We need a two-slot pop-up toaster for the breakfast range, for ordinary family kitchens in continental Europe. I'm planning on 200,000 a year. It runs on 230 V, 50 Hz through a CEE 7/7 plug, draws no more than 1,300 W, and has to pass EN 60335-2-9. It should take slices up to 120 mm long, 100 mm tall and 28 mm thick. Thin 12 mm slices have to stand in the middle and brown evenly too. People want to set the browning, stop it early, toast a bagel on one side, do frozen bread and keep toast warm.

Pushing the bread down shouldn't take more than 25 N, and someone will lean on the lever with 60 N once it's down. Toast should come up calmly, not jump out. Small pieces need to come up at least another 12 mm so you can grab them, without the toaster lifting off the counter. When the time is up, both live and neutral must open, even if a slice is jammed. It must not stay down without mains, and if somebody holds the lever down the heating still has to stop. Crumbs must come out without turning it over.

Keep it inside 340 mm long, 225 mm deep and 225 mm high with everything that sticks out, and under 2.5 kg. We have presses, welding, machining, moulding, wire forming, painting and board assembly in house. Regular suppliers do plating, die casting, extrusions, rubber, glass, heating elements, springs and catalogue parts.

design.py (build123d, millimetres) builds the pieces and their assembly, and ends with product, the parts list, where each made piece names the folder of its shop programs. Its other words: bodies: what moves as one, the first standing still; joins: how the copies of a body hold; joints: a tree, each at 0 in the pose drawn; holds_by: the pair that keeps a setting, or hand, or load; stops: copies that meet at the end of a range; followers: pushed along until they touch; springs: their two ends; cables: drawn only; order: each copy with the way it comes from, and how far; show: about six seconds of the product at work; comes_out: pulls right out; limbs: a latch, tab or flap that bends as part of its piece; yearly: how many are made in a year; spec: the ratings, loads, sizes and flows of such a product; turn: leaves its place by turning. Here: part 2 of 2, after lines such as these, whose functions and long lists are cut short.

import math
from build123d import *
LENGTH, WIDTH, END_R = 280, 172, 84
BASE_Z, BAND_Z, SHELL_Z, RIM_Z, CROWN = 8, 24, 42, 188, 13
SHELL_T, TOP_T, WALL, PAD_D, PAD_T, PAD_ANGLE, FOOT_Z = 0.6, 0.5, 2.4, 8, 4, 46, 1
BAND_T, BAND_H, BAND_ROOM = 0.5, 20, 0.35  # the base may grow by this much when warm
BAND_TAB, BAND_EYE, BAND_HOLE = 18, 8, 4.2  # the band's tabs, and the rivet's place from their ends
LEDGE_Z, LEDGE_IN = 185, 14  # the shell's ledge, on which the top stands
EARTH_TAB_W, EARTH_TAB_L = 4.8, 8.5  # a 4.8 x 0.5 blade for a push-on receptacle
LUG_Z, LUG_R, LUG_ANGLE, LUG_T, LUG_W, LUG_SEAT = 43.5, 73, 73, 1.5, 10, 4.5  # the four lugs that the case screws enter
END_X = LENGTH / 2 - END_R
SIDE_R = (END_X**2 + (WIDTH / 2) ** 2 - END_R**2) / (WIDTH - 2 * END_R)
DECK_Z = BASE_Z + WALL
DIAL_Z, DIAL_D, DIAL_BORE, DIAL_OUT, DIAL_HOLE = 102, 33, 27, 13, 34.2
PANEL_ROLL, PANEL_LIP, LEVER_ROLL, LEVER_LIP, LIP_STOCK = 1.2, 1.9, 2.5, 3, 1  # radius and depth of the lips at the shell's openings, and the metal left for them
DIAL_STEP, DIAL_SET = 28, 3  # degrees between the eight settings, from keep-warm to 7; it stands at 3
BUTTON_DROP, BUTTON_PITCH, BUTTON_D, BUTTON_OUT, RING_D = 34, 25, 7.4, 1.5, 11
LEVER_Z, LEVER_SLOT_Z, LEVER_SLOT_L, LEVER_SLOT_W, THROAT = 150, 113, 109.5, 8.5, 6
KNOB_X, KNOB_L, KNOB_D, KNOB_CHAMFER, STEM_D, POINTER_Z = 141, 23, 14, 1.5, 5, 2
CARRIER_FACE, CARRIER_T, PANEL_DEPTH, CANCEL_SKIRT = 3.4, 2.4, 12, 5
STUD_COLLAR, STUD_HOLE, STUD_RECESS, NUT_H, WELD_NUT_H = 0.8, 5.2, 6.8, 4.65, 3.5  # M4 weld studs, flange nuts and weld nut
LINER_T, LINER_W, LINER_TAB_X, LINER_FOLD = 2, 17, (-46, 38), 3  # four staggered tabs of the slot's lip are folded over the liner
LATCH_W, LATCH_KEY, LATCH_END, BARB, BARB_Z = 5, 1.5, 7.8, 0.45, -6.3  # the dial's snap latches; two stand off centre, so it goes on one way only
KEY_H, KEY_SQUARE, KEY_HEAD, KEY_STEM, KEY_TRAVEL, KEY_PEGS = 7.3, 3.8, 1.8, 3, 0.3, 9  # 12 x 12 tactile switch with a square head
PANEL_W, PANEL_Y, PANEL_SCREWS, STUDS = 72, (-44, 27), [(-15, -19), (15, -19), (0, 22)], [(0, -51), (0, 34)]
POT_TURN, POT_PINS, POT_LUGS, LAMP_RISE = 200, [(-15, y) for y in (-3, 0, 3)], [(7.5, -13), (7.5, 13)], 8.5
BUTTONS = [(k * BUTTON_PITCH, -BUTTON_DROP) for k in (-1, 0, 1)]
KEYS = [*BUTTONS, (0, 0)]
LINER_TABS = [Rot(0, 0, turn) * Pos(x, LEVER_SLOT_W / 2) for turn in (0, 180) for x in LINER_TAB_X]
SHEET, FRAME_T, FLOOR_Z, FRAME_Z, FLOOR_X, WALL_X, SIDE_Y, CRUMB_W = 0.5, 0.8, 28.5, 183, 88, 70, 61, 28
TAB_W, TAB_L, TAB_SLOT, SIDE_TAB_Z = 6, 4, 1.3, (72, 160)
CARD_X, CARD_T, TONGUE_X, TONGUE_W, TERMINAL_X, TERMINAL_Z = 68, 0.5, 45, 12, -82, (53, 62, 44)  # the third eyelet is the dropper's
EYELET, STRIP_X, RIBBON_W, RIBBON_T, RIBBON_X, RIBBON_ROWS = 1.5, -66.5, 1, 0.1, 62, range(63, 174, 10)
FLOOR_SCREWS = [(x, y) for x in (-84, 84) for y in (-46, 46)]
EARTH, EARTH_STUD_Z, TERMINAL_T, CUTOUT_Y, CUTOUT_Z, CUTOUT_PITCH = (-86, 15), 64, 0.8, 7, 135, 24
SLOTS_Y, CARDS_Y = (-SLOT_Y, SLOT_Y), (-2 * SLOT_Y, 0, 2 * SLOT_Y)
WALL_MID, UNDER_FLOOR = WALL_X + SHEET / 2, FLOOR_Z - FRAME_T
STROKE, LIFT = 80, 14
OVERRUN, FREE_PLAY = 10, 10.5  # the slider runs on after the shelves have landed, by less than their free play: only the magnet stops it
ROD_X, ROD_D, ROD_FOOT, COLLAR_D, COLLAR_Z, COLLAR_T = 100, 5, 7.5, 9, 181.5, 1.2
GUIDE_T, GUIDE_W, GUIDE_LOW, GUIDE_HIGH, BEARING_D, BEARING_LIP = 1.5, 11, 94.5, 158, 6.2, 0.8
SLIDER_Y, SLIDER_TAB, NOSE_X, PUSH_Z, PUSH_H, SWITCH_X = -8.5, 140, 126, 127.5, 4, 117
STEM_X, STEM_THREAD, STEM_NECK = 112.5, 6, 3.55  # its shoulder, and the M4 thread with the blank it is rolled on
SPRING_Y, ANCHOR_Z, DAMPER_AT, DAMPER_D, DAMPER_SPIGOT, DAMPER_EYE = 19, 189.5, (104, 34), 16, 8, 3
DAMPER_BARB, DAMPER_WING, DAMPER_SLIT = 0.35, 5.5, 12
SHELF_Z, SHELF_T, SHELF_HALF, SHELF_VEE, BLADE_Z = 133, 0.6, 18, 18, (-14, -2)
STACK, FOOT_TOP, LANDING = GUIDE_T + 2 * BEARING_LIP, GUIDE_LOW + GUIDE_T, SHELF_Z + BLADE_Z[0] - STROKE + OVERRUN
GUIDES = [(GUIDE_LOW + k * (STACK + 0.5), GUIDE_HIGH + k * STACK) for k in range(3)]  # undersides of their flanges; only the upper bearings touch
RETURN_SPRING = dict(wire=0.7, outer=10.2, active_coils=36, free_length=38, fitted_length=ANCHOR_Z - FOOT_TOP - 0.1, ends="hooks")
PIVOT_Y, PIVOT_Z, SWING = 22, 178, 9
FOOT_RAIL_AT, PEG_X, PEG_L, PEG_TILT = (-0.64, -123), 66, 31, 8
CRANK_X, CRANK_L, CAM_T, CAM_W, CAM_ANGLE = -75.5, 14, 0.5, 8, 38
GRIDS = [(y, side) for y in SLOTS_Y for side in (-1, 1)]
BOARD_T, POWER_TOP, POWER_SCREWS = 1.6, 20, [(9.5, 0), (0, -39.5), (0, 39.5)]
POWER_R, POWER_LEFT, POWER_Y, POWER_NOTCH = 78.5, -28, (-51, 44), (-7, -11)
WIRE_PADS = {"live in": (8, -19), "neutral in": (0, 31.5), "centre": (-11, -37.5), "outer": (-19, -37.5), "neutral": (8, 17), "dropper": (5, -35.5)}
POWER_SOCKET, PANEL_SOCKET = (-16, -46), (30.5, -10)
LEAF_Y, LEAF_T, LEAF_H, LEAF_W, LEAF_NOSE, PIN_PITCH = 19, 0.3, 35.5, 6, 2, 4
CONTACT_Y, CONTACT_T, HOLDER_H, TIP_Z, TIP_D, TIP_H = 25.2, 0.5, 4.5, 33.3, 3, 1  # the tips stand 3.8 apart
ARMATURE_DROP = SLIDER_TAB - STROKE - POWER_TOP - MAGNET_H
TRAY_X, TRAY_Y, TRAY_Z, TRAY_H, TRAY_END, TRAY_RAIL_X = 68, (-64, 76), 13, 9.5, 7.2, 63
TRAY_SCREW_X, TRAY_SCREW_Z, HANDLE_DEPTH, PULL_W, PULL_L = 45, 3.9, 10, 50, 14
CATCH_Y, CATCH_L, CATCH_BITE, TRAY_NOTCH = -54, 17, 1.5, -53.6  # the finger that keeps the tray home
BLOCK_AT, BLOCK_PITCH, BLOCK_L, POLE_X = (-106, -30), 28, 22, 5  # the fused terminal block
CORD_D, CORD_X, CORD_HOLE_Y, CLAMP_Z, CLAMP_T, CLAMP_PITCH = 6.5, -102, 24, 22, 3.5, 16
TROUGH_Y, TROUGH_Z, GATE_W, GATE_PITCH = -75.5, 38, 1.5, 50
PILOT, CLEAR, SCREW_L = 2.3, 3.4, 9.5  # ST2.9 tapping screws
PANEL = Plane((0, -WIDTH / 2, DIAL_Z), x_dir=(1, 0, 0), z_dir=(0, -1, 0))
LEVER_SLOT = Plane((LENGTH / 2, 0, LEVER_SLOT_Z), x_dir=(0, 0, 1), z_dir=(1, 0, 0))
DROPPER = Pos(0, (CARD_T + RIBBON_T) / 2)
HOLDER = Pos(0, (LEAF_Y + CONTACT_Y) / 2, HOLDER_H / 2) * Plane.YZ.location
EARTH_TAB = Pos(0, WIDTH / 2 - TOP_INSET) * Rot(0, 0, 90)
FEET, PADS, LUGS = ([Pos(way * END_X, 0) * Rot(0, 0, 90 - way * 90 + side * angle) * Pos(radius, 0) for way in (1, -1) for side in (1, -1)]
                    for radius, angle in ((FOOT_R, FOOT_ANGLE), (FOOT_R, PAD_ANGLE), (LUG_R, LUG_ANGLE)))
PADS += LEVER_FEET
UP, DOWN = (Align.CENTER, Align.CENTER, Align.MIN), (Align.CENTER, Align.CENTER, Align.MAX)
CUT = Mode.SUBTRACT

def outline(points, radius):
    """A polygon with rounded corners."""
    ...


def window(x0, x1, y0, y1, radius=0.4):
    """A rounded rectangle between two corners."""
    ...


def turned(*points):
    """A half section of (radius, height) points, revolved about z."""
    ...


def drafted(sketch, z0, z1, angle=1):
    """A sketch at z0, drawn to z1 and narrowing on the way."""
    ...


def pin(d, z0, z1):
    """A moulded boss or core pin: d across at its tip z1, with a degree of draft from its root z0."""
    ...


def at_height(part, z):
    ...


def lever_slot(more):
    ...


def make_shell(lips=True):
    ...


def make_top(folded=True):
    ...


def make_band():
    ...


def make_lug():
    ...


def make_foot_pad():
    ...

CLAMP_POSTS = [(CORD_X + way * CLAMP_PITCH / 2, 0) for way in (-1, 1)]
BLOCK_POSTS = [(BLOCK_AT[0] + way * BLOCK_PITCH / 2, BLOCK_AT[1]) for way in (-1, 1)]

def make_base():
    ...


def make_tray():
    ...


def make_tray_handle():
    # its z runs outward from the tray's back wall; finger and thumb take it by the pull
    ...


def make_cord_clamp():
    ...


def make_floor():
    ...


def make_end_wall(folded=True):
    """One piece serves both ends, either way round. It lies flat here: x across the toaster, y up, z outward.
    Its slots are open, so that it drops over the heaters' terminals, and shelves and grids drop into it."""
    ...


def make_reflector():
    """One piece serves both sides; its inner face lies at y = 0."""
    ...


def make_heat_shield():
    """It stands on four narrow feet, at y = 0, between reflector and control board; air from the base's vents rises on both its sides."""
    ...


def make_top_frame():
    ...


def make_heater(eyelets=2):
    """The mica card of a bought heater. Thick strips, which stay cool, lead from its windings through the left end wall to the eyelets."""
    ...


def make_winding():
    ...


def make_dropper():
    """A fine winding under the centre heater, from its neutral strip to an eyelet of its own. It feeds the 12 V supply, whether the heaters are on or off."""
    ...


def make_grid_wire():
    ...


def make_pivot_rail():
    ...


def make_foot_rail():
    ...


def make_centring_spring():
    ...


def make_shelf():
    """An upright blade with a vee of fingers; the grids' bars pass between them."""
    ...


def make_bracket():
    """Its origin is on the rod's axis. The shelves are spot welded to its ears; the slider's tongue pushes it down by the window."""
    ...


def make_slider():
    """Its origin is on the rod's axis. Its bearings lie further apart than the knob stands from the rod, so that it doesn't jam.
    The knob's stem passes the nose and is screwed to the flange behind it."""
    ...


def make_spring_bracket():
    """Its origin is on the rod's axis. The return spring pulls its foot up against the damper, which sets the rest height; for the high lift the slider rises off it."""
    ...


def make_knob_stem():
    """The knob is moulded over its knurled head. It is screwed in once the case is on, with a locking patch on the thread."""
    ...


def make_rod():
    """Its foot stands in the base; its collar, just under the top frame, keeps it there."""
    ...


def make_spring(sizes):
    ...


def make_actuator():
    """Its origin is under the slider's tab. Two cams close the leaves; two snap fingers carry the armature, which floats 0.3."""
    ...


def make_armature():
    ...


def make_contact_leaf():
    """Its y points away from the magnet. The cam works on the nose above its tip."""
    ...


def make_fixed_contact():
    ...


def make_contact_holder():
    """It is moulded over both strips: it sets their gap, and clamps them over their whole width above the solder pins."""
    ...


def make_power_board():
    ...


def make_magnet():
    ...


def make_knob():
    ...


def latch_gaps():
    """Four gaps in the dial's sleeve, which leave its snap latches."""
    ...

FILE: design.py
def make_dial():
    r, bore, end = DIAL_D / 2, DIAL_BORE / 2, -LATCH_END
    with BuildPart() as dial:
        add(turned((bore + 0.2, DIAL_OUT), (r - 0.1, DIAL_OUT), (r + 0.1, POINTER_Z), (r, -0.5), (bore + 1.2, -0.5), (bore + 0.9, end), (bore + 0.1, end),
                   (bore - BARB, end + 1.1), (bore - BARB, BARB_Z), (bore, BARB_Z)))
        fillet(at_height(dial, DIAL_OUT).sort_by(SortBy.RADIUS)[-1], 1.6)
        add(latch_gaps(), mode=CUT)  # four snap latches
        with BuildSketch(Plane.XY.offset(POINTER_Z)):  # pointer
            Polygon((-1.6, r - 1), (1.6, r - 1), (0, r + 1.8), align=None)
        with BuildSketch(Plane.XY.offset(DIAL_OUT - 3)):
            Polygon((-0.7, r - 1), (0.7, r - 1), (0, r + 0.3), align=None)
        loft()
    return dial.part


def make_cancel_button():
    r, top, head = DIAL_BORE / 2 - 0.2, KEY_H - PANEL_DEPTH, KEY_SQUARE / 2 + 0.05
    root, hook, tip = DIAL_OUT - 1.5, top - KEY_HEAD - 0.2, top - KEY_STEM + 0.2
    with BuildPart() as button:
        with BuildSketch(Plane.XZ):  # two legs snap over the head of the switch's stem
            Polygon((1.3, top), (1, root), (3.3, root), (3, tip), (head, tip), (head - 0.4, hook - 0.2), (head - 0.4, hook), (head, hook), (head, top), align=None)
            mirror(about=Plane.YZ)
        extrude(amount=3, both=True)
        add(drafted(window(-4, 4, -2.4, 2.4), root, tip), mode=Mode.INTERSECT)
        with BuildSketch(Plane.XZ):
            with BuildLine():
                rest = Polyline((r - 0.4, DIAL_OUT - 0.3), (r, CANCEL_SKIRT), (r - 1.6, CANCEL_SKIRT), (r - 1.8, DIAL_OUT - 2), (4.5, root), (0, root), (0, DIAL_OUT + 0.7))
                TangentArc(rest @ 1, rest @ 0, tangent=(1, 0))
            make_face()
        revolve()
        fillet(at_height(button, DIAL_OUT - 0.3), 0.8)
        with Locations(Pos(r - 0.3, 0, CANCEL_SKIRT) * Rot(0, -0.6, 0)):  # a flat keeps the gate's scar off the dial
            Box(2, DIAL_BORE, 2 * DIAL_OUT, align=(Align.MIN, Align.CENTER, Align.CENTER), mode=CUT)
    return button.part


def make_button():
    # its flange stays 0.4 behind the light ring, so that no button holds its switch down
    r, back, flange = BUTTON_D / 2, KEY_H - PANEL_DEPTH, -CARRIER_FACE - 0.4
    with BuildPart() as button:
        with BuildSketch(Plane.XZ):
            with BuildLine():
                rest = Polyline((r - 0.05, BUTTON_OUT - 0.6), (r, flange), (r + 1, flange), (r + 1, back), (1.6, back), (1.5, 0), (0, 0), (0, BUTTON_OUT))
                TangentArc(rest @ 1, rest @ 0, tangent=(1, 0))
            make_face()
        revolve()
        fillet(at_height(button, BUTTON_OUT - 0.6), 0.6)
    return button.part


def bow(x):
    """How far the shell's side falls back at x."""
    return SIDE_R - math.sqrt(SIDE_R**2 - x**2)


def make_light_guide():
    # three rings; a thin web joins them, their flanges lie between the shell's lips and the carrier, and a pipe from each reaches back to its lamp
    r, bore, back, flange = RING_D / 2 - 0.25, BUTTON_D / 2 + 0.2, -CARRIER_FACE, -PANEL_LIP
    with BuildPart() as pipe:
        add(drafted(window(-1.4, 1.4, LAMP_RISE - 1.4, LAMP_RISE + 1.4), back, 1.5 - PANEL_DEPTH))
        with BuildSketch(Plane.YZ):  # its slanted head turns the light into the ring
            Polygon((r, back), (LAMP_RISE + 1.4, back), (LAMP_RISE + 1.4 + back - flange, flange), (r, flange), align=None)
        extrude(amount=1.4, both=True)
    with BuildPart() as guide:
        with Locations((0, 0, back)):
            Box(2 * BUTTON_PITCH, 3, 1.4, align=UP)
        for x, _ in BUTTONS:
            front = 0.2 - bow(x)
            with Locations((x, 0)):
                add(turned((0, back), (r + 2, back), (r + 2, flange), (r, flange), (r - 0.05, front), (0, front)))
                add(pin(2 * bore, back, 1), mode=CUT)
                add(pipe.part)
        fillet(guide.edges().filter_by_position(Axis.Z, -SHELL_T, 1).filter_by(GeomType.CIRCLE), 0.4)
    return guide.part


def make_slot_liner():
    # the dark lining of the lever's slot guides the knob's stem and ends the high lift; its nose sits in the shell's lip
    face, back, reach = -LEVER_LIP, -LEVER_LIP - LINER_T, (LEVER_SLOT_L + LINER_W - LEVER_SLOT_W) / 2
    with BuildPart() as liner:
        add(drafted(window(-reach, reach, -LINER_W / 2, LINER_W / 2, 4), face, back))
        with BuildSketch(Plane.XY.offset(face)):
            add(lever_slot(-0.15))
        extrude(amount=LEVER_LIP / 2)
        add(drafted(lever_slot((THROAT - LEVER_SLOT_W) / 2 + 0.05), 0, back, 0.6), mode=CUT)
        with Locations(*LINER_TABS):
            add(drafted(window(-TAB_W / 2 - 0.4, TAB_W / 2 + 0.4, -0.1, SHELL_T + 0.5), face, back), mode=CUT)
    return liner.part


def make_carrier():
    # holds the light guide against the shell, and the board behind it
    face, back, half, spigot = -CARRIER_FACE, -CARRIER_FACE - CARRIER_T, PANEL_W / 2, DIAL_HOLE / 2 + SHELL_T + 0.2
    (low, high), (_, bottom), (_, top) = PANEL_Y, *STUDS
    with BuildPart() as carrier:
        add(drafted(outline([(-half, low), (-7, bottom - 6), (7, bottom - 6), (half, low), (half, high), (7, top + 6), (-7, top + 6), (-half, high)], 4), face, back))
        with Locations(*PANEL_SCREWS):
            add(pin(6.2, back, -PANEL_DEPTH))
            add(pin(PILOT - 0.15, -PANEL_DEPTH, face), mode=CUT)
        with Locations(*STUDS):
            add(pin(10.5, face, -SHELL_T))
            add(pin(STUD_RECESS, 0, face + 1), mode=CUT)
            add(pin(STUD_HOLE, face + 1, back), mode=CUT)
        add(turned((spigot - 0.05, face), (spigot + 1.5, face), (spigot + 1.4, -0.8), (spigot, -0.8)))  # centres it on the lip of the dial's opening
        with BuildSketch(Plane.XY.offset(back)):
            Circle(DIAL_BORE / 2 + 2.2)
            with Locations(*BUTTONS):
                Circle(RING_D / 2)
                add(window(-1.8, 1.8, 0, LAMP_RISE + 1.8, 0.6))  # passes the light pipe
        extrude(amount=CARRIER_T, mode=CUT)
    return carrier.part


def make_control_board():
    with BuildPart() as board:
        with BuildSketch():
            add(window(-PANEL_W / 2, PANEL_W / 2, *PANEL_Y, 2))
            with Locations(*PANEL_SCREWS):
                Circle(3.2 / 2, mode=CUT)
            with Locations(*POT_PINS, *POT_LUGS):
                Circle(1 / 2, mode=CUT)
            with Locations(*KEYS), GridLocations(0, KEY_PEGS, 1, 2):
                Circle(2 / 2, mode=CUT)
        extrude(amount=BOARD_T)
    return board.part


def make_pot():
    with BuildPart() as pot:
        add(turned((10, 0), (17, 0), (17, PANEL_DEPTH - LATCH_END - 1), (10, PANEL_DEPTH - LATCH_END - 1)))
        with Locations(*POT_PINS, *POT_LUGS):
            Cylinder(0.4, 3, align=DOWN)
    return pot.part


def make_pot_rotor():
    bore, end = DIAL_BORE / 2, -LATCH_END
    with BuildPart() as rotor:
        with Locations((0, LATCH_KEY, end)), GridLocations(LATCH_W + 0.7 + bore, LATCH_W + 0.7 + bore, 2, 2):  # lugs between the dial's latches carry the torque
            Box(bore, bore, 3, align=UP)
        add(turned((bore - 1, end), (bore + 1.3, end), (bore + 1.3, 0), (bore - 1, 0)), mode=Mode.INTERSECT)
        add(turned((10.5, end - 1), (bore + 1.3, end - 1), (bore + 1.3, end), (bore - 0.6, end), (bore - 0.6, BARB_Z + 0.2), (bore, BARB_Z + 0.2), (bore, -1.5),
                   (bore - 0.8, 0), (10.5, 0)))
    return rotor.part


def make_key_switch():
    with BuildPart() as body:
        Box(12, 12, 3.5, align=UP)
        with GridLocations(0, KEY_PEGS, 1, 2):
            Cylinder(0.8, 1.5, align=DOWN)
        add(turned((0, 2.4 - KEY_TRAVEL), (4.1, 2.4 - KEY_TRAVEL), (4.1, 3), (3.55, 3), (3.55, 3.5), (0, 3.5)), mode=CUT)
    return body.part


def make_key_stem():
    with BuildPart() as stem:
        add(turned((0, 2.4), (4, 2.4), (4, 3), (3.5, 3), (3.5, KEY_H - KEY_STEM), (0, KEY_H - KEY_STEM)))
        with Locations((0, 0, KEY_H)):
            Box(KEY_SQUARE, KEY_SQUARE, KEY_HEAD, align=DOWN)
            Box(2.9, 2.9, KEY_STEM, align=DOWN)
    return stem.part


# ---------------------------------------------------------------- other bought parts

def make_cutout():
    with BuildPart() as cutout:
        with BuildSketch():
            SlotOverall(CUTOUT_PITCH + 8, 9, rotation=90)
            Circle(9)
            with GridLocations(0, CUTOUT_PITCH, 1, 2):
                Circle(3.1 / 2, mode=CUT)
        extrude(amount=SHEET)
        Cylinder(8, 9, align=UP)
        with Locations((0, 0, 9)), GridLocations(9, 0, 2, 1):
            Box(0.5, 4.8, 8, align=UP)
    return cutout.part


def make_bearing():
    """A slit clip bearing: its small collar snaps through the sheet."""
    bore, r, top = ROD_D / 2 + 0.05, BEARING_D / 2, GUIDE_T + BEARING_LIP
    with BuildPart() as bearing:
        add(turned((bore, -BEARING_LIP), (r, -BEARING_LIP), (r + 0.35, -0.2), (r + 0.35, 0), (r, 0), (r, GUIDE_T), (4, GUIDE_T), (4, top), (bore, top)))
        with Locations((0, r)):
            Box(1, r, 2 * STACK, mode=CUT)
    return bearing.part


def make_damper():
    """Its spigot ends in an arrowhead, whose two long wings fold in to pass the top frame."""
    length, r, tip = FRAME_Z - FOOT_TOP, DAMPER_SPIGOT / 2, FRAME_T + DAMPER_WING
    with BuildPart() as spigot:
        with BuildSketch(Plane.XZ):
            Polygon((0, 0), (0.8, 0), (0.8, tip - 1), (r - 0.3, FRAME_T), (r + DAMPER_BARB, FRAME_T), (0.8, tip), (0, tip), align=None)
            mirror(about=Plane.YZ)
        extrude(amount=1.2, both=True)
        Cylinder(r + DAMPER_BARB, tip, align=UP, mode=Mode.INTERSECT)
        Cylinder(r - 0.05, FRAME_T - 0.3, align=UP)
    with BuildPart() as body:
        add(turned((2.1, 0), (DAMPER_D / 2, 0), (DAMPER_D / 2, length), (0, length), (0, length - 1.5), (2.1, length - 1.5)))
        with Locations((0, 0, length)):
            add(spigot.part)
    return body.part


def make_damper_rod():
    """Its barbed stud is flat on two sides, and is slit far up the rod, so that both halves spring through the spring bracket."""
    r, end = DAMPER_EYE / 2, -GUIDE_T - 2
    with BuildPart() as rod:
        add(turned((0, 0), (r - 0.05, 0), (r - 0.05, -GUIDE_T), (r + DAMPER_BARB, -GUIDE_T), (r - 0.4, end), (0, end)))
        Box(DAMPER_D, 2, -end, align=DOWN, mode=Mode.INTERSECT)
        Cylinder(2, STROKE + 5, align=UP)
        with Locations((0, 0, DAMPER_SLIT)):
            Box(1.2, DAMPER_D, DAMPER_SLIT - end, align=DOWN, mode=CUT)
    return rod.part

def make_contact_tip():
    return turned((0, 0), (TIP_D / 2, 0), (TIP_D / 2, TIP_H - 0.3), (0.5, TIP_H), (0, TIP_H))


def make_weld_nut():
    with BuildPart() as nut:
        Box(7, 7, WELD_NUT_H, align=UP)
        Hole(2)
    return nut.part


def make_terminal_block():
    """Two poles on two fixing ears; the fuse carrier stands on the live one."""
    with BuildPart() as block:
        with BuildSketch():
            SlotOverall(BLOCK_PITCH + 7, 7)
            with GridLocations(BLOCK_PITCH, 0, 2, 1):
                Circle(CLEAR / 2, mode=CUT)
        extrude(amount=WALL)
        Box(4 * POLE_X, BLOCK_L, 13, align=UP)
        with Locations((-POLE_X, 0, 13)):
            Box(8, 26, 11, align=UP)
    return block.part


def make_receptacle():
    with BuildPart() as receptacle:
        Box(2, EARTH_TAB_W + 1, 7, align=DOWN)
        Box(3, 3, 14, align=DOWN)
        Box(TOP_T - 0.08, EARTH_TAB_W, 7, align=DOWN, mode=CUT)
    return receptacle.part


def make_plug():
    # CEE 7/7: pins 4.8 across at 19 centres; its earth contacts and guide ribs are left off
    with BuildPart() as plug:
        add(turned((0, 0), (18.5, 0), (18.5, 18), (11, 30), (5, 48), (0, 48)))
        with GridLocations(19, 0, 2, 1):
            Cylinder(4.8 / 2, 19, align=DOWN)
    return plug.part


def make_ring_terminal():
    with BuildPart() as terminal:
        add(turned((2.15, 0), (4, 0), (4, TERMINAL_T), (2.15, TERMINAL_T)))
        with Locations((0, 6)):
            Box(3, 6, TERMINAL_T, align=UP)
        with Locations((0, 9.5)):
            Box(3.5, 5, 3, align=UP)
    return terminal.part


def make_nut():
    with BuildPart() as nut:
        with BuildSketch():
            RegularPolygon(7 / 2, 6, major_radius=False)
        extrude(amount=NUT_H)
        add(turned((0, 0), (5, 0), (5, 0.7), (0, 2.4)))
        Hole(2)
    return nut.part


def make_screw():
    return turned((0, -SCREW_L), (0.3, -SCREW_L), (1.45, 2.3 - SCREW_L), (1.45, 0), (2.75, 0), (2.75, 1.4), (1.8, 2.4), (0, 2.4))


def make_stud():
    return turned((0, 0), (2.75, 0), (2.75, STUD_COLLAR), (2, STUD_COLLAR), (2, 10), (0, 10))


def make_rivet(d, grip):
    head = [(0, 0.6 * d), (0.53 * d, 0.47 * d), (0.87 * d, 0), (d / 2, 0)]
    return turned(*head, *[(r, -grip - z) for r, z in head[::-1]])


FLIP, HALF_TURNS = Rot(180, 0, 0), (Rot(0, 0, 0), Rot(0, 0, 180))
ROD, POWER = Pos(ROD_X, 0), Pos(SWITCH_X, 0, POWER_TOP)
BLOCK = Pos(*BLOCK_AT, CLAMP_Z)
RECEPTACLE = EARTH_TAB * Pos(-TOP_T / 2, 0, LEDGE_Z - EARTH_TAB_L + 7)
BOARD_FACE = PANEL.location * Pos(0, 0, -PANEL_DEPTH)
DIAL = PANEL.location * Rot(0, 0, (3.5 - DIAL_SET) * DIAL_STEP)
CUTOUT_SEAT = Plane((-WALL_X - SHEET, -CUTOUT_Y, CUTOUT_Z), x_dir=(0, 1, 0), z_dir=(-1, 0, 0)).location
EARTH_STUD = Plane((0, WIDTH / 2 - SHELL_T, EARTH_STUD_Z), x_dir=(1, 0, 0), z_dir=(0, -1, 0)).location
EARTH_SEAT = Pos(*EARTH, FLOOR_Z)
BOND_SEAT, CORE_SEAT = (EARTH_SEAT * Pos(0, 0, STUD_COLLAR + k * TERMINAL_T) * Rot(0, 0, angle) for k, angle in enumerate((60, 135)))
BAND_SEAT = Plane((BAND_TAB - BAND_EYE - LENGTH / 2, BAND_T + 0.05, BAND_Z + BAND_H / 2), x_dir=(0, 0, 1), z_dir=(0, 1, 0)).location
HANDLE = Plane((0, TRAY_Y[1], TRAY_Z + TRAY_SCREW_Z), x_dir=(-1, 0, 0), z_dir=(0, 1, 0)).location
PIVOTS = [Pos(0, y + side * PIVOT_Y, PIVOT_Z) * Rot(0, 0, 90 - side * 90) for y, side in GRIDS]
TIPS = [Pos(0, LEAF_Y + LEAF_T / 2, TIP_Z) * Rot(-90, 0, 0), Pos(0, CONTACT_Y - CONTACT_T / 2, TIP_Z) * Rot(90, 0, 0)]
PLUG = Pos(-105, 200, 18.5) * Rot(90, 0, 0)

if __name__ == "__main__":
    lug, pad, screw, stud, nut, rivet, terminal = make_lug(), make_foot_pad(), make_screw(), make_stud(), make_nut(), make_rivet(3, 1), make_ring_terminal()
    wall, reflector, shelf, heater, winding, bearing = make_end_wall(), make_reflector(), make_shelf(), make_heater(), make_winding(), make_bearing()
    grid_wire, pivot_rail, foot_rail, centring_spring = make_grid_wire(), make_pivot_rail(), make_foot_rail(), make_centring_spring()
    leaf, contact, holder, tip = make_contact_leaf(), make_fixed_contact(), make_contact_holder(), make_contact_tip()
    button, key, stem = make_button(), make_key_switch(), make_key_stem()
    assembly = Compound(children=[
        Location() * make_base(),  # Base-1
        *[place * pad for place in PADS],  # Foot pad
        Pos(0, 0, BAND_Z) * make_band(),  # Band-1
        Location() * make_shell(),  # Shell-1
        Location() * make_top(),  # Top-1
        *[Pos(0, 0, LUG_Z) * place * lug for place in LUGS],  # Shell lug
        *[Pos(0, 0, LUG_Z - LUG_SEAT) * place * FLIP * screw for place in LUGS],  # Case screw
        LEVER_SLOT.location * make_slot_liner(),  # Slot liner-1
        Pos(0, 0, TRAY_Z) * make_tray(),  # Crumb tray-1
        HANDLE * make_tray_handle(),  # Tray handle-1
        *[HANDLE * Pos(x, 0, -SHEET) * FLIP * screw for x in (-TRAY_SCREW_X, TRAY_SCREW_X)],  # Tray screw
        Location() * make_floor(),  # Chassis floor-1
        *[Pos(x, y, FLOOR_Z) * screw for x, y in FLOOR_SCREWS],  # Chassis screw
        *[turn * Plane.YZ.offset(WALL_MID).location * wall for turn in HALF_TURNS],  # End wall
        *[turn * Pos(0, SIDE_Y) * reflector for turn in HALF_TURNS],  # Reflector
        Pos(0, -SIDE_Y - SHEET) * make_heat_shield(),  # Heat shield-1
        Location() * make_top_frame(),  # Top frame-1
        Location() * make_heater(3),  # Centre heater-1
        DROPPER * make_dropper(),  # Dropper winding-1
        *[Pos(0, way * (CARD_T + RIBBON_T) / 2) * winding for way in (-1, 1)],  # Centre winding
        *[Pos(0, y) * heater for y in CARDS_Y[::2]],  # Outer heater
        *[Pos(0, way * (CARDS_Y[-1] - (CARD_T + RIBBON_T) / 2)) * winding for way in (-1, 1)],  # Outer winding
        CUTOUT_SEAT * make_cutout(),  # Thermal cut-out-1
        *[CUTOUT_SEAT * Pos(0, way * CUTOUT_PITCH / 2, SHEET) * rivet for way in (-1, 1)],  # Rivet
        *[place * pivot_rail for place in PIVOTS],  # Pivot rail
        *[place * Pos(0, *FOOT_RAIL_AT) * Rot(PEG_TILT, 0, 0) * foot_rail for place in PIVOTS],  # Foot rail
        *[place * grid_wire for place in PIVOTS],  # Grid wire
        *[place * Plane.YZ.offset(CRANK_X).location * centring_spring for place in PIVOTS],  # Centring spring
        *[Pos(0, y, SHELF_Z) * shelf for y in SLOTS_Y],  # Bread shelf
        ROD * make_bracket(),  # Bread bracket-1
        ROD * make_slider(),  # Slider-1
        ROD * make_spring_bracket(),  # Spring bracket-1
        *[ROD * Pos(0, 0, z) * bearing for pair in GUIDES for z in pair],  # Clip bearing
        ROD * make_rod(),  # Guide rod-1
        Pos(ROD_X, SPRING_Y, FOOT_TOP) * make_spring(RETURN_SPRING),  # Return spring-1
        Pos(*DAMPER_AT, FOOT_TOP) * make_damper(),  # Damper-1
        Pos(*DAMPER_AT, FOOT_TOP) * make_damper_rod(),  # Damper rod-1
        Pos(STEM_X - GUIDE_T - WELD_NUT_H, 0, LEVER_Z) * Plane.YZ.location * make_weld_nut(),  # Stem nut-1
        Pos(STEM_X, 0, LEVER_Z) * Plane.YZ.location * make_knob_stem(),  # Knob stem-1
        Pos(KNOB_X, 0, LEVER_Z) * Plane.YZ.location * make_knob(),  # Lever knob-1
        Pos(SWITCH_X, 0, SLIDER_TAB) * make_actuator(),  # Switch actuator-1
        Pos(SWITCH_X, 0, SLIDER_TAB + GUIDE_T) * screw,  # Actuator screw-1
        Pos(SWITCH_X, 0, SLIDER_TAB - ARMATURE_DROP) * make_armature(),  # Armature-1
        POWER * Pos(0, 0, -BOARD_T) * make_power_board(),  # Power board-1
        POWER * make_magnet(),  # Holding magnet-1
        *[POWER * turn * Pos(0, LEAF_Y) * leaf for turn in HALF_TURNS],  # Contact leaf
        *[POWER * turn * Pos(0, CONTACT_Y) * contact for turn in HALF_TURNS],  # Fixed contact
        *[POWER * turn * HOLDER * holder for turn in HALF_TURNS],  # Contact holder
        *[POWER * turn * place * tip for place in TIPS for turn in HALF_TURNS],  # Contact tip
        *[POWER * Pos(x, y) * screw for x, y in POWER_SCREWS],  # Power board screw
        PANEL.location * make_carrier(),  # Control carrier-1
        *[PANEL.location * Pos(x, y, -SHELL_T) * FLIP * stud for x, y in STUDS],  # Carrier stud
        *[PANEL.location * Pos(x, y, -CARRIER_FACE - CARRIER_T) * FLIP * nut for x, y in STUDS],  # Carrier nut
        BOARD_FACE * Pos(0, 0, -BOARD_T) * make_control_board(),  # Control board-1
        *[BOARD_FACE * Pos(x, y, -BOARD_T) * FLIP * screw for x, y in PANEL_SCREWS],  # Control board screw
        BOARD_FACE * make_pot(),  # Potentiometer-1
        DIAL * make_pot_rotor(),  # Potentiometer rotor-1
        DIAL * make_dial(),  # Dial-1
        *[BOARD_FACE * Pos(x, y) * key for x, y in KEYS],  # Key switch
        *[BOARD_FACE * Pos(x, y) * stem for x, y in KEYS],  # Key stem
        *[PANEL.location * Pos(x, y) * button for x, y in BUTTONS],  # Button
        PANEL.location * Pos(0, -BUTTON_DROP) * make_light_guide(),  # Light guide-1
        PANEL.location * make_cancel_button(),  # Cancel button-1
        Pos(CORD_X, 0, CLAMP_Z) * make_cord_clamp(),  # Cord clamp-1
        *[Pos(x, y, CLAMP_Z + WALL) * screw for x, y in CLAMP_POSTS],  # Clamp screw
        BLOCK * make_terminal_block(),  # Fused terminal block-1
        *[Pos(x, y, CLAMP_Z + WALL) * screw for x, y in BLOCK_POSTS],  # Block screw
        RECEPTACLE * make_receptacle(),  # Earth receptacle-1
        *[place * terminal for place in (BOND_SEAT, EARTH_STUD * Pos(0, 0, STUD_COLLAR), BAND_SEAT, CORE_SEAT)],  # Earth terminal
        BAND_SEAT * Pos(0, 0, TERMINAL_T) * make_rivet(4, 1.9),  # Band rivet-1
        *[place * stud for place in (EARTH_SEAT, EARTH_STUD)],  # Earth stud
        *[place * Pos(0, 0, TERMINAL_T) * nut for place in (CORE_SEAT, EARTH_STUD * Pos(0, 0, STUD_COLLAR))],  # Earth nut
        PLUG * make_plug(),  # Plug-1
    ])


def made(name, material, finish, **more):
    return {name: {"folder": name.lower().replace(" ", "_"), "material": material, "finish": finish, **more}}


def cable(d, finish, *points):
    """A lead on the frame through these points."""
    points = [Vector(p) for p in points]
    ways = [(b - a).normalized() for a, b in zip([points[0], *points], [*points[1:], points[-1]])]
    return {"d": d, "finish": finish, "through": [["frame", list(p), list(way)] for p, way in zip(points, ways)]}


def on(place, x=0, y=0, z=0):
    return (place * Pos(x, y, z)).position


def trough(z, *onward):
    """Along the base's front wall: behind the bosses of the case screws, through the gates between them, and on round the lever's end to these angles."""
    rim = lambda angle, radius=POWER_R - 1: on(Pos(END_X, 0, z) * Rot(0, 0, angle), radius)
    right = [Vector(GATE_PITCH, TROUGH_Y, z), Vector(TRAY_X, TROUGH_Y - 0.8, z), rim(-LUG_ANGLE, LUG_R + 6), rim(12 - LUG_ANGLE)]
    return [*[Vector(-p.X, p.Y, z) for p in right[::-1]], *right, *map(rim, onward)]


def to_pad(name):
    return [on(POWER, *WIRE_PADS[name], z) for z in (6, 0)]


def pole(way, side):
    """Out of the terminal block's live (-1) or neutral (1) pole, at its front (-1) or back (1)."""
    return [on(BLOCK, way * POLE_X, side * (BLOCK_L / 2 + out), 5) for out in (0, 5)]


def eyelet(card, k):
    return [(TERMINAL_X, CARDS_Y[card] + 0.8, TERMINAL_Z[k]), (TERMINAL_X - 8, CARDS_Y[card] + 2.5, TERMINAL_Z[k])]


def each(name, count):
    return [f"{name}-{k + 1}" for k in range(count)]


def put(way, travel, *copies):
    return {"put": list(copies), "from": list(way), "travel": travel}


def group(name, first, *steps):
    return {"group": name, "steps": [{"put": [first]}, *steps]}


ABOVE, BELOW, RIGHT, LEFT, FRONT, BACK = (0, 0, 1), (0, 0, -1), (1, 0, 0), (-1, 0, 0), (0, -1, 0), (0, 1, 0)
ALUMINISED = "steel DX51D+AS"
BRAID, EARTH_LEAD = "white glass fibre braid", "green silicone"
CORD_Z = CLAMP_Z - CORD_D / 2 + 0.75
CORD_END = (CORD_X, -9, CORD_Z)
TAPPING = {"bought": f"TAPPING 2.9x{SCREW_L}"}
STUD = {"bought": "weld stud ISO 13918 PT M4x10", "material": "steel", "threads": [{"male": True, "d": 4, "pitch": 0.7, "from": [0, 0, STUD_COLLAR], "to": [0, 0, 10]}]}
NUT = {"bought": "serrated flange nut DIN 6923 M4", "finish": "zinc steel", "material": "steel",
       "threads": [{"male": False, "d": 4, "pitch": 0.7, "from": [0, 0, 0], "to": [0, 0, NUT_H]}]}
POT = {"bought": f"hollow-shaft potentiometer 10k, 34 x 20, {POT_TURN} degrees", "finish": "black plastic", "material": "PBT-GF30 V0"}
KEY = {"bought": "tactile switch 12 x 12 x 7.3, 3.2 N", "finish": "black plastic", "material": "PA6-GF30 V0"}
CENTRE_HEATER, OUTER_HEATER = {"bought": "mica heater card 230 V 500 W with a 1400 ohm dropper"}, {"bought": "mica heater card 115 V 300 W"}
CARD, RIBBON = {"finish": "#b8ad98 plastic", "material": "mica", "grams": 26}, {"finish": "blackened steel", "material": "nichrome", "grams": 1.5}
DAMPER = {"bought": f"air damper {DAMPER_D} x {STROKE}, 20 N s/m inward and free outward, 150 C", "finish": "black plastic", "material": "PPS-GF40"}
BEARINGS, TIP_NAMES = each("Clip bearing", 6), each("Contact tip", 4)
GRID_NAMES, KEY_NAMES = each("grid", 4), ["bagel", "frozen", "keep warm", "cancel"]
GRID_AXES = [{"at": list(place.position), "axis": [-side, 0, 0]} for place, (_, side) in zip(PIVOTS, GRIDS)]

product = {
    "name": "Two-slot toaster",
    "yearly": 200000,
    "pieces": {
        **made("Base", "PP V0", "black plastic"), **made("Foot pad", "rubber", "black rubber"),
        **made("Band", "stainless steel 430", "brushed stainless steel"), **made("Shell", "steel DC01", "#e00828 paint", set=True),
        **made("Top", "stainless steel 304", "polished stainless steel", set=True), **made("Shell lug", "steel DC01", "#e00828 paint"),
        **made("Crumb tray", "stainless steel 430", "stainless steel"), **made("Tray handle", "PP V0", "black plastic"),
        **made("Chassis floor", ALUMINISED, "steel"), **made("End wall", ALUMINISED, "steel", set=True),
        **made("Reflector", ALUMINISED, "steel"), **made("Heat shield", ALUMINISED, "steel"), **made("Top frame", ALUMINISED, "steel"),
        **made("Pivot rail", "stainless steel 304", "stainless steel"), **made("Foot rail", "stainless steel 304", "stainless steel"),
        **made("Grid wire", "stainless steel 304", "stainless steel"), **made("Centring spring", "stainless spring steel 301", "stainless steel", flexible=True),
        **made("Bread shelf", "stainless steel 430", "stainless steel"), **made("Bread bracket", "stainless steel 430", "stainless steel"),
        **made("Slider", "structural steel S355MC", "zinc steel"), **made("Guide rod", "cold-heading steel C10C", "nickel"),
        **made("Spring bracket", ALUMINISED, "steel"), **made("Return spring", "spring steel", "blackened steel"),
        **made("Knob stem", "cold-heading steel C10C", "nickel"), **made("Lever knob", "ABS", "chrome"),
        **made("Switch actuator", "PBT-GF30 V0", "white plastic"), **made("Armature", "steel DC01", "nickel"),
        **made("Power board", "FR4", "green plastic"), **made("Contact leaf", "phosphor bronze", "tin", flexible=True),
        **made("Fixed contact", "phosphor bronze", "tin", flexible=True), **made("Contact holder", "PBT-GF30 V0", "white plastic"),
        **made("Control carrier", "PBT-GF30 V0", "white plastic"), **made("Control board", "FR4", "green plastic"),
        **made("Dial", "PC-ABS", "chrome"), **made("Cancel button", "PC-ABS", "chrome"), **made("Button", "PC-ABS", "chrome"),

        **made("Light guide", "PC", "clear"), **made("Slot liner", "PBT-GF30 V0", "black plastic"), **made("Cord clamp", "PBT-GF30 V0", "white plastic"),
        "Centre heater": CENTRE_HEATER | CARD, "Centre winding": CENTRE_HEATER | RIBBON, "Dropper winding": CENTRE_HEATER | RIBBON | {"grams": 0.2},
        "Outer heater": OUTER_HEATER | CARD, "Outer winding": OUTER_HEATER | RIBBON,
        "Thermal cut-out": {"bought": "disc thermal cut-out 250 V 10 A, 220 C", "finish": "stainless steel", "material": "stainless steel", "grams": 6},
        "Holding magnet": {"bought": "holding electromagnet 12 V 0.6 W, 45 N, class F 155 C", "finish": "steel", "material": "steel", "grams": 15},
        "Damper": DAMPER | {"grams": 8}, "Damper rod": DAMPER | {"grams": 2},
        "Clip bearing": {"bought": f"clip bearing {ROD_D} x {BEARING_D} for {GUIDE_T} sheet, filled PTFE, 200 C", "finish": "#d8d0b8 plastic", "material": "PTFE"},
        "Contact tip": {"bought": f"weldable contact button {TIP_D} x {TIP_H}, AgNi10, 250 V 10 A", "finish": "silver", "material": "silver"},
        "Stem nut": {"bought": "square weld nut DIN 928 M4", "finish": "zinc steel", "material": "steel",
                     "threads": [{"male": False, "d": 4, "pitch": 0.7, "from": [0, 0, 0], "to": [0, 0, WELD_NUT_H]}]},
        "Potentiometer": POT, "Potentiometer rotor": POT, "Key switch": KEY, "Key stem": KEY,
        "Plug": {"bought": "CEE 7/7 plug 250 V 16 A on 1 m of H05VV-F 3G0.75 cord", "finish": "black plastic", "material": "PVC", "grams": 110},
        "Fused terminal block": {"bought": "2-pole terminal block 250 V 10 A with fuse 5 x 20 T6.3 A", "finish": "white plastic", "material": "PA6-GF30 V0", "grams": 14},
        "Earth terminal": {"bought": "crimp ring terminal M4", "finish": "tin", "material": "brass"},
        "Earth receptacle": {"bought": "push-on receptacle 4.8 x 0.5", "finish": "tin", "material": "brass"},
        **{f"{name} {kind}": part for name in ("Carrier", "Earth") for kind, part in (("stud", STUD), ("nut", NUT))},
        "Rivet": {"bought": "RIVET 3x1"}, "Band rivet": {"bought": "RIVET 4x1.9"},
        **{f"{name} screw": TAPPING for name in ("Case", "Tray", "Chassis", "Actuator", "Power board", "Control board", "Clamp", "Block")},
    },
    "bodies": {
        "frame": ["Base-1"],
        # the armature floats a little on its fingers
        "slider": ["Slider-1", *BEARINGS[2:4], "Stem nut-1", "Knob stem-1", "Lever knob-1", "Switch actuator-1", "Actuator screw-1", "Armature-1"],
        "carriage": ["Bread bracket-1", *BEARINGS[4:], *each("Bread shelf", 2)],
        "lifter": ["Spring bracket-1", *BEARINGS[:2], "Damper rod-1"],
        **{name: [f"{piece}-{k}" for piece in ("Pivot rail", "Foot rail", "Grid wire", "Centring spring")] for k, name in enumerate(GRID_NAMES, 1)},
        "dial": ["Dial-1", "Potentiometer rotor-1"],
        # the three small buttons only lie on their stems, captive behind the light rings
        **{name: [cap, stem] for name, cap, stem in zip(KEY_NAMES, [*each("Button", 3), "Cancel button-1"], each("Key stem", 4))},
        "tray": ["Crumb tray-1", "Tray handle-1", *each("Tray screw", 2)],
    },
    "joins": [
        *[[pad, "Base-1", "press"] for pad in each("Foot pad", 6)],
        *[[piece, "Shell-1", "weld"] for piece in (*each("Shell lug", 4), *each("Carrier stud", 2), "Earth stud-2")],  # spot and stud welds
        ["Earth stud-1", "Chassis floor-1", "weld"], ["Heat shield-1", "Reflector-2", "weld"], ["Stem nut-1", "Slider-1", "weld"],
        ["Top-1", "Shell-1", "stake"], ["Shell-1", "Slot liner-1", "stake"],  # the tabs are folded over, not upset
        ["Earth receptacle-1", "Top-1", "press"],  # its sprung sides grip the blade
        *[[wall, piece, "stake"] for wall in each("End wall", 2) for piece in ("Chassis floor-1", "Top frame-1", *each("Reflector", 2))],  # folded tabs
        *[[f"Grid wire-{k}", f"{rail}-{k}", "weld"] for k in (1, 2, 3, 4) for rail in ("Pivot rail", "Foot rail")],  # cross-wire welds
        *[[f"Centring spring-{k}", f"Pivot rail-{k}", "weld"] for k in (1, 2, 3, 4)],  # two spot welds each
        *[[shelf, "Bread bracket-1", "weld"] for shelf in each("Bread shelf", 2)],  # spot welds
        *[[bearing, ("Spring bracket-1", "Slider-1", "Bread bracket-1")[k // 2], "snap"] for k, bearing in enumerate(BEARINGS)],
        ["Damper-1", "Top frame-1", "snap"], ["Damper rod-1", "Spring bracket-1", "snap"],
        ["Lever knob-1", "Knob stem-1", "overmould"], ["Armature-1", "Switch actuator-1", "snap"],
        *[[tip, strip, "weld"] for tip, strip in zip(TIP_NAMES, [*each("Contact leaf", 2), *each("Fixed contact", 2)])],
        *[[f"Contact holder-{k}", f"{strip}-{k}", "overmould"] for k in (1, 2) for strip in ("Contact leaf", "Fixed contact")],
        *[[piece, "Power board-1", "solder"] for piece in ("Holding magnet-1", *each("Contact leaf", 2), *each("Fixed contact", 2))],
        *[[piece, "Control board-1", "solder"] for piece in ("Potentiometer-1", *each("Key switch", 4))],
        ["Dial-1", "Potentiometer rotor-1", "snap"], ["Cancel button-1", "Key stem-4", "snap"],
    ],
    "joints": [
        {"name": "lever", "type": "slide", "on": "frame", "moves": "lifter", "at": [ROD_X, 0, GUIDE_HIGH], "axis": ABOVE, "range": [-STROKE, 0]},
        {"name": "high lift", "type": "slide", "on": "lifter", "moves": "slider", "at": [ROD_X, 0, LEVER_Z], "axis": ABOVE, "range": [0, LIFT], "holds_by": "hand"},
        {"name": "shelves", "type": "slide", "on": "slider", "moves": "carriage", "at": [ROD_X, 0, SHELF_Z], "axis": ABOVE, "range": [0, FREE_PLAY]},
        *[{"name": name, "type": "hinge", "on": "frame", "moves": name, **axis, "range": [0, SWING + 0.1]} for name, axis in zip(GRID_NAMES, GRID_AXES)],
        {"name": "dial", "type": "hinge", "on": "frame", "moves": "dial", "at": list(PANEL.origin), "axis": BACK,
         "range": [(3.5 - DIAL_SET) * DIAL_STEP + way * POT_TURN / 2 for way in (-1, 1)], "holds_by": ["Potentiometer rotor-1", "Potentiometer-1"]},
        *[{"name": name, "type": "slide", "on": "frame", "moves": name, "at": list(on(BOARD_FACE, x, y)), "axis": BACK, "range": [0, KEY_TRAVEL]}
          for name, (x, y) in zip(KEY_NAMES, KEYS)],
        {"name": "tray", "type": "slide", "on": "frame", "moves": "tray", "at": [0, 0, TRAY_Z], "axis": BACK, "range": [0, 155], "comes_out": True},
    ],
    "limbs": [{"name": f"{name} {k}", "of": f"{piece}-{k}", "box": [[-LEAF_W, -LEAF_W, HOLDER_H], [LEAF_W, LEAF_W, LEAF_H + 6]], "at": list(on(POWER, 0, way * y, HOLDER_H)),
               "axis": [-way, 0, 0], "range": [0, most], "with": [tips[k - 1]]}
              for name, piece, y, most, tips in (("leaf", "Contact leaf", LEAF_Y, 11.5, TIP_NAMES[:2]), ("contact", "Fixed contact", CONTACT_Y, 4, TIP_NAMES[2:]))
              for k, way in ((1, 1), (2, -1))]
             + [{"name": "catch", "of": "Base-1", "box": [[TRAY_X - 2, TRAY_Y[0] + 5.5, DECK_Z - 0.2], [TRAY_X + 4, CATCH_Y + CATCH_L, TRAY_Z + TRAY_H]],
                 "at": [TRAY_X + 1.8, CATCH_Y + CATCH_L, DECK_Z], "axis": ABOVE, "range": [0, 5.6]}],
    "stops": [
        {"joint": "lever", "at": -STROKE, "between": ["Armature-1", "Holding magnet-1"]},
        {"joint": "lever", "at": 0, "between": ["Spring bracket-1", "Damper-1"]},
        {"joint": "high lift", "at": 0, "between": [BEARINGS[3], BEARINGS[1]]},
        {"joint": "high lift", "at": LIFT, "between": ["Knob stem-1", "Slot liner-1"]},
        *[{"joint": name, "at": 0, "between": [f"Foot rail-{k}", "Chassis floor-1"]} for k, name in enumerate(GRID_NAMES, 1)],
        {"joint": "tray", "at": 0, "between": ["Crumb tray-1", "Base-1"]},
    ],
    "followers": [
        {"joint": "shelves", "between": ["Bread shelf-1", "End wall-1"], "toward": -1},
        *[{"joint": name, "between": [f"Centring spring-{k + 1}", f"Bread shelf-{k // 2 + 1}"], "toward": -1} for k, name in enumerate(GRID_NAMES)],
        *[{"joint": f"leaf {k}", "between": [f"leaf {k}", "Switch actuator-1"], "toward": -1} for k in (1, 2)],
        *[{"joint": f"contact {k}", "between": [TIP_NAMES[k + 1], TIP_NAMES[k - 1]], "toward": -1} for k in (1, 2)],
        {"joint": "catch", "between": ["catch", "Crumb tray-1"], "toward": -1},
    ],
    "springs": [{"copy": "Return spring-1", "from": ["lifter", [ROD_X, SPRING_Y, FOOT_TOP]], "to": ["frame", [ROD_X, SPRING_Y, ANCHOR_Z]]}],
    "cables": [  # the cord is drawn short; sleeves, plugs and the slack that the case needs to go on are left off
        cable(CORD_D, "black rubber", on(PLUG, z=48), on(PLUG, z=58), (-92, 112, 4), (-74, 86, 3.3), (-72, 58, 3.3), (CORD_X + 4, CORD_HOLE_Y + 13, 3.6),
              (CORD_X, CORD_HOLE_Y, BASE_Z + 1), (CORD_X, 8, CORD_Z - 0.5), (CORD_X, 0, CORD_Z), CORD_END),
        cable(2.2, "brown plastic", CORD_END, *pole(-1, 1)[::-1]),
        cable(2.2, "blue plastic", CORD_END, *pole(1, 1)[::-1]),
        cable(2.2, "green plastic", CORD_END, (CORD_X + 3, -12, 29), (CORD_X - 6, -6, 36), on(CORE_SEAT, 0, 18, 2), on(CORE_SEAT, 0, 11, 1.5)),
        cable(2.2, EARTH_LEAD, on(BOND_SEAT, 0, 11, 1.5), on(BOND_SEAT, 0, 20, 4), on(BAND_SEAT, 0, 17, 4), on(BAND_SEAT, 0, 11, 1.5)),
        cable(2.2, EARTH_LEAD, on(BAND_SEAT, 0, 11, 1.5), on(BAND_SEAT, 4, 17, 7), (-98, 48, 60), (-WALL_X - 6, SIDE_Y + 11, 80), on(EARTH_STUD, -12, 24, 6),
              on(EARTH_STUD, 0, 11, 2.3)),
        cable(2.2, EARTH_LEAD, on(EARTH_STUD, 0, 11, 2.3), on(EARTH_STUD, 4, 40, 4), on(RECEPTACLE, z=-24), on(RECEPTACLE, z=-14)),
        cable(2, BRAID, *pole(-1, -1), (-112, -46, 44), (-106, -4, 110), on(CUTOUT_SEAT, 4.5, 0, 26), on(CUTOUT_SEAT, 4.5, 0, 16)),
        cable(2, BRAID, on(CUTOUT_SEAT, -4.5, 0, 16), on(CUTOUT_SEAT, -4.5, 0, 26), (-102, -18, 110), (-106, -52, 36), *trough(25.5, -48, -32, -20), *to_pad("live in")),
        cable(2, BRAID, *pole(1, -1), *trough(33, -48, -24, 0, 18), on(POWER, 6, 32, 10), *to_pad("neutral in")),
        cable(2, BRAID, *eyelet(1, 2), (-90, -40, 36), (-95, -58, 25), *trough(23, -48, -38), *to_pad("dropper")),
        cable(2, BRAID, *eyelet(1, 1), (-93, -42, 52), (-95, -59, 32), *trough(28), on(POWER, -10, -46, 11), *to_pad("centre")),
        cable(2, BRAID, *eyelet(0, 1), (-103, -56, 46), *trough(30.5), on(POWER, -20, -46, 13), *to_pad("outer")),
        cable(2, BRAID, *eyelet(0, 0), (-98, -28, 57), (-98, 28, 55), *eyelet(2, 0)[::-1]),
        cable(2, BRAID, *eyelet(2, 1), (-93, 28, 60), *eyelet(1, 0)[::-1]),
        cable(2, BRAID, *eyelet(1, 0), (-96, -43, 46), (-98, -61, 39), *trough(35.5, -48, -24, 0, 10), *to_pad("neutral")),
        *[cable(1.4, "grey silicone", on(POWER, POWER_SOCKET[0] + k, POWER_SOCKET[1], 6), on(POWER, POWER_SOCKET[0] + k, POWER_SOCKET[1], 22), (86, -SIDE_Y - 9, 80 + k),
                on(BOARD_FACE, PANEL_W / 2 + 14, PANEL_SOCKET[1] + k, 2), on(BOARD_FACE, PANEL_SOCKET[0], PANEL_SOCKET[1] + k, 2)) for k in range(-4, 5, 2)],
    ],
    "order": [
        {"put": ["Base-1"]},
        group("band", "Band-1", put(ABOVE, 20, "Earth terminal-3"), {"put": ["Band rivet-1"], "path": [[0, 12, 0], [0, 0, 20]]}),
        put(ABOVE, 30, "@band"),
        *[group(f"pole {k}", f"Contact holder-{k}", put(ABOVE, 10, f"Contact leaf-{k}", f"Fixed contact-{k}"), put(RIGHT, 10, *TIP_NAMES[k - 1::2])) for k in (1, 2)],
        group("power", "Power board-1", put(ABOVE, 10, "Holding magnet-1", "@pole 1", "@pole 2")),
        put(ABOVE, 40, "@power"), put(ABOVE, 40, *each("Power board screw", 3)),
        put(ABOVE, 30, "Plug-1"), put(ABOVE, 30, "Cord clamp-1", "Fused terminal block-1"), put(ABOVE, 30, *each("Clamp screw", 2), *each("Block screw", 2)),
        *[group(name, f"Grid wire-{k}", put((0, side, 0), 10, f"Pivot rail-{k}"), put((0, -side, 0), 10, f"Foot rail-{k}"), put(BELOW, 10, f"Centring spring-{k}"))
          for k, (name, (_, side)) in enumerate(zip(GRID_NAMES, GRIDS), 1)],
        group("guarded wall", "End wall-2", put(LEFT, 10, "Thermal cut-out-1"), put(LEFT, 10, *each("Rivet", 2))),
        group("shielded reflector", "Reflector-2", put(FRONT, 10, "Heat shield-1")),
        group("carriage", "Bread bracket-1", put(LEFT, 20, *each("Bread shelf", 2)), put(ABOVE, 10, *BEARINGS[4:])),
        group("lifter", "Spring bracket-1", put(ABOVE, 10, *BEARINGS[:2])),
        group("lever", "Slider-1", put(LEFT, 20, "Stem nut-1"), put(ABOVE, 10, *BEARINGS[2:4]),
              put(BELOW, 20, "Switch actuator-1"), put(BELOW, 10, "Armature-1"), put(ABOVE, 30, "Actuator screw-1")),
        group("frame", "Top frame-1", put(BELOW, 10, "Damper-1", "Damper rod-1")),
        group("chassis", "Chassis floor-1", put(ABOVE, 20, "Earth stud-1"),
              put(ABOVE, 10, "Centre heater-1", *each("Centre winding", 2), "Dropper winding-1"), *[put(ABOVE, 10, f"Outer heater-{k}", f"Outer winding-{k}") for k in (1, 2)],
              put(ABOVE, 170, "End wall-1", "@guarded wall"), put(BACK, 20, "Reflector-1"), put(FRONT, 20, "@shielded reflector"),
              # each grid's leaf is sprung aside to pass the shelf's blade, and the return spring is hooked on once the frame is fast
              put(ABOVE, 100, "@carriage"),
              *[put(ABOVE, 170, f"@{name}") | {"turn": {**axis, "angle": 0.5}} for name, axis in zip(GRID_NAMES, GRID_AXES)],
              put(RIGHT, 30, "@lifter"), put(RIGHT, 40, "@lever"), put(ABOVE, 190, "Guide rod-1"), put(ABOVE, 100, "Return spring-1"), put(ABOVE, 100, "@frame")),
        put(ABOVE, 40, "@chassis"), put(ABOVE, 170, *each("Chassis screw", 4)),
        put(ABOVE, 20, "Earth terminal-1"), put(ABOVE, 20, "Earth terminal-4"), put(ABOVE, 170, "Earth nut-1"),
        group("controls", "Control board-1", put(FRONT, 20, "Potentiometer-1", "Potentiometer rotor-1"),
              *[put(FRONT, 20, f"Key switch-{k}", f"Key stem-{k}") for k in (1, 2, 3, 4)],
              put(FRONT, 20, "Control carrier-1"), put(BACK, 20, *each("Control board screw", 3)),
              put(FRONT, 20, *each("Button", 3)), put(FRONT, 20, "Light guide-1")),
        group("case", "Shell-1", put(BELOW, 20, *each("Shell lug", 4)), put(BACK, 20, *each("Carrier stud", 2)), put(FRONT, 20, "Earth stud-2"),
              put(LEFT, 20, "Slot liner-1"), put(ABOVE, 20, "Top-1"), {"put": ["@controls"], "path": [[0, 30, 0], [0, 0, -110]]}, put(BACK, 20, *each("Carrier nut", 2)),
              put(FRONT, 20, "Earth terminal-2"), put(FRONT, 20, "Earth nut-2"), {"put": ["Earth receptacle-1"], "path": [[0, 0, -10], [0, -20, 0], [0, 0, -140]]}),
        put(ABOVE, 160, "@case"), put(BELOW, 50, *each("Case screw", 4)),
        put(FRONT, 30, "Dial-1"), put(FRONT, 30, "Cancel button-1"), group("knob", "Knob stem-1", put(RIGHT, 20, "Lever knob-1")), put(RIGHT, 40, "@knob"),
        group("tray", "Crumb tray-1", put(BACK, 20, "Tray handle-1"), put(FRONT, 20, *each("Tray screw", 2))),
        put(BACK, 160, "@tray"), put(BELOW, 10, *each("Foot pad", 6)),
    ],
    "show": [
        {"move": {"dial": 2 * DIAL_STEP}, "seconds": 0.7}, {"move": {"lever": -STROKE}, "seconds": 1.2}, {"move": {"frozen": KEY_TRAVEL}, "seconds": 0.2},
        {"move": {"frozen": 0}, "seconds": 0.2}, {"light": True, "seconds": 1.5}, {"light": False, "seconds": 0.1}, {"move": {"lever": 0}, "seconds": 0.4},
        {"move": {"high lift": LIFT}, "seconds": 0.6}, {"move": {"high lift": 0}, "seconds": 0.4},
        {"move": {"tray": 90}, "seconds": 0.7}, {"move": {"tray": 0}, "seconds": 0.6},
    ],
    "spec": {
        "volts": 230, "watts": 1100, "size": [None, None, RIM_Z + CROWN],
        "hot": dict.fromkeys([*each("Centre winding", 2), *each("Outer winding", 2)], 750) | {"Dropper winding-1": 450}
               | dict.fromkeys(["Centre heater-1", *each("Outer heater", 2)], 350),
        "work": [{"drive": name, "by": "finger", "out": name, "travel": travel} for name, travel in (("lever", STROKE), ("high lift", LIFT))],
        "loads": [{"joint": "lever", "newtons": 60}],
    },
}
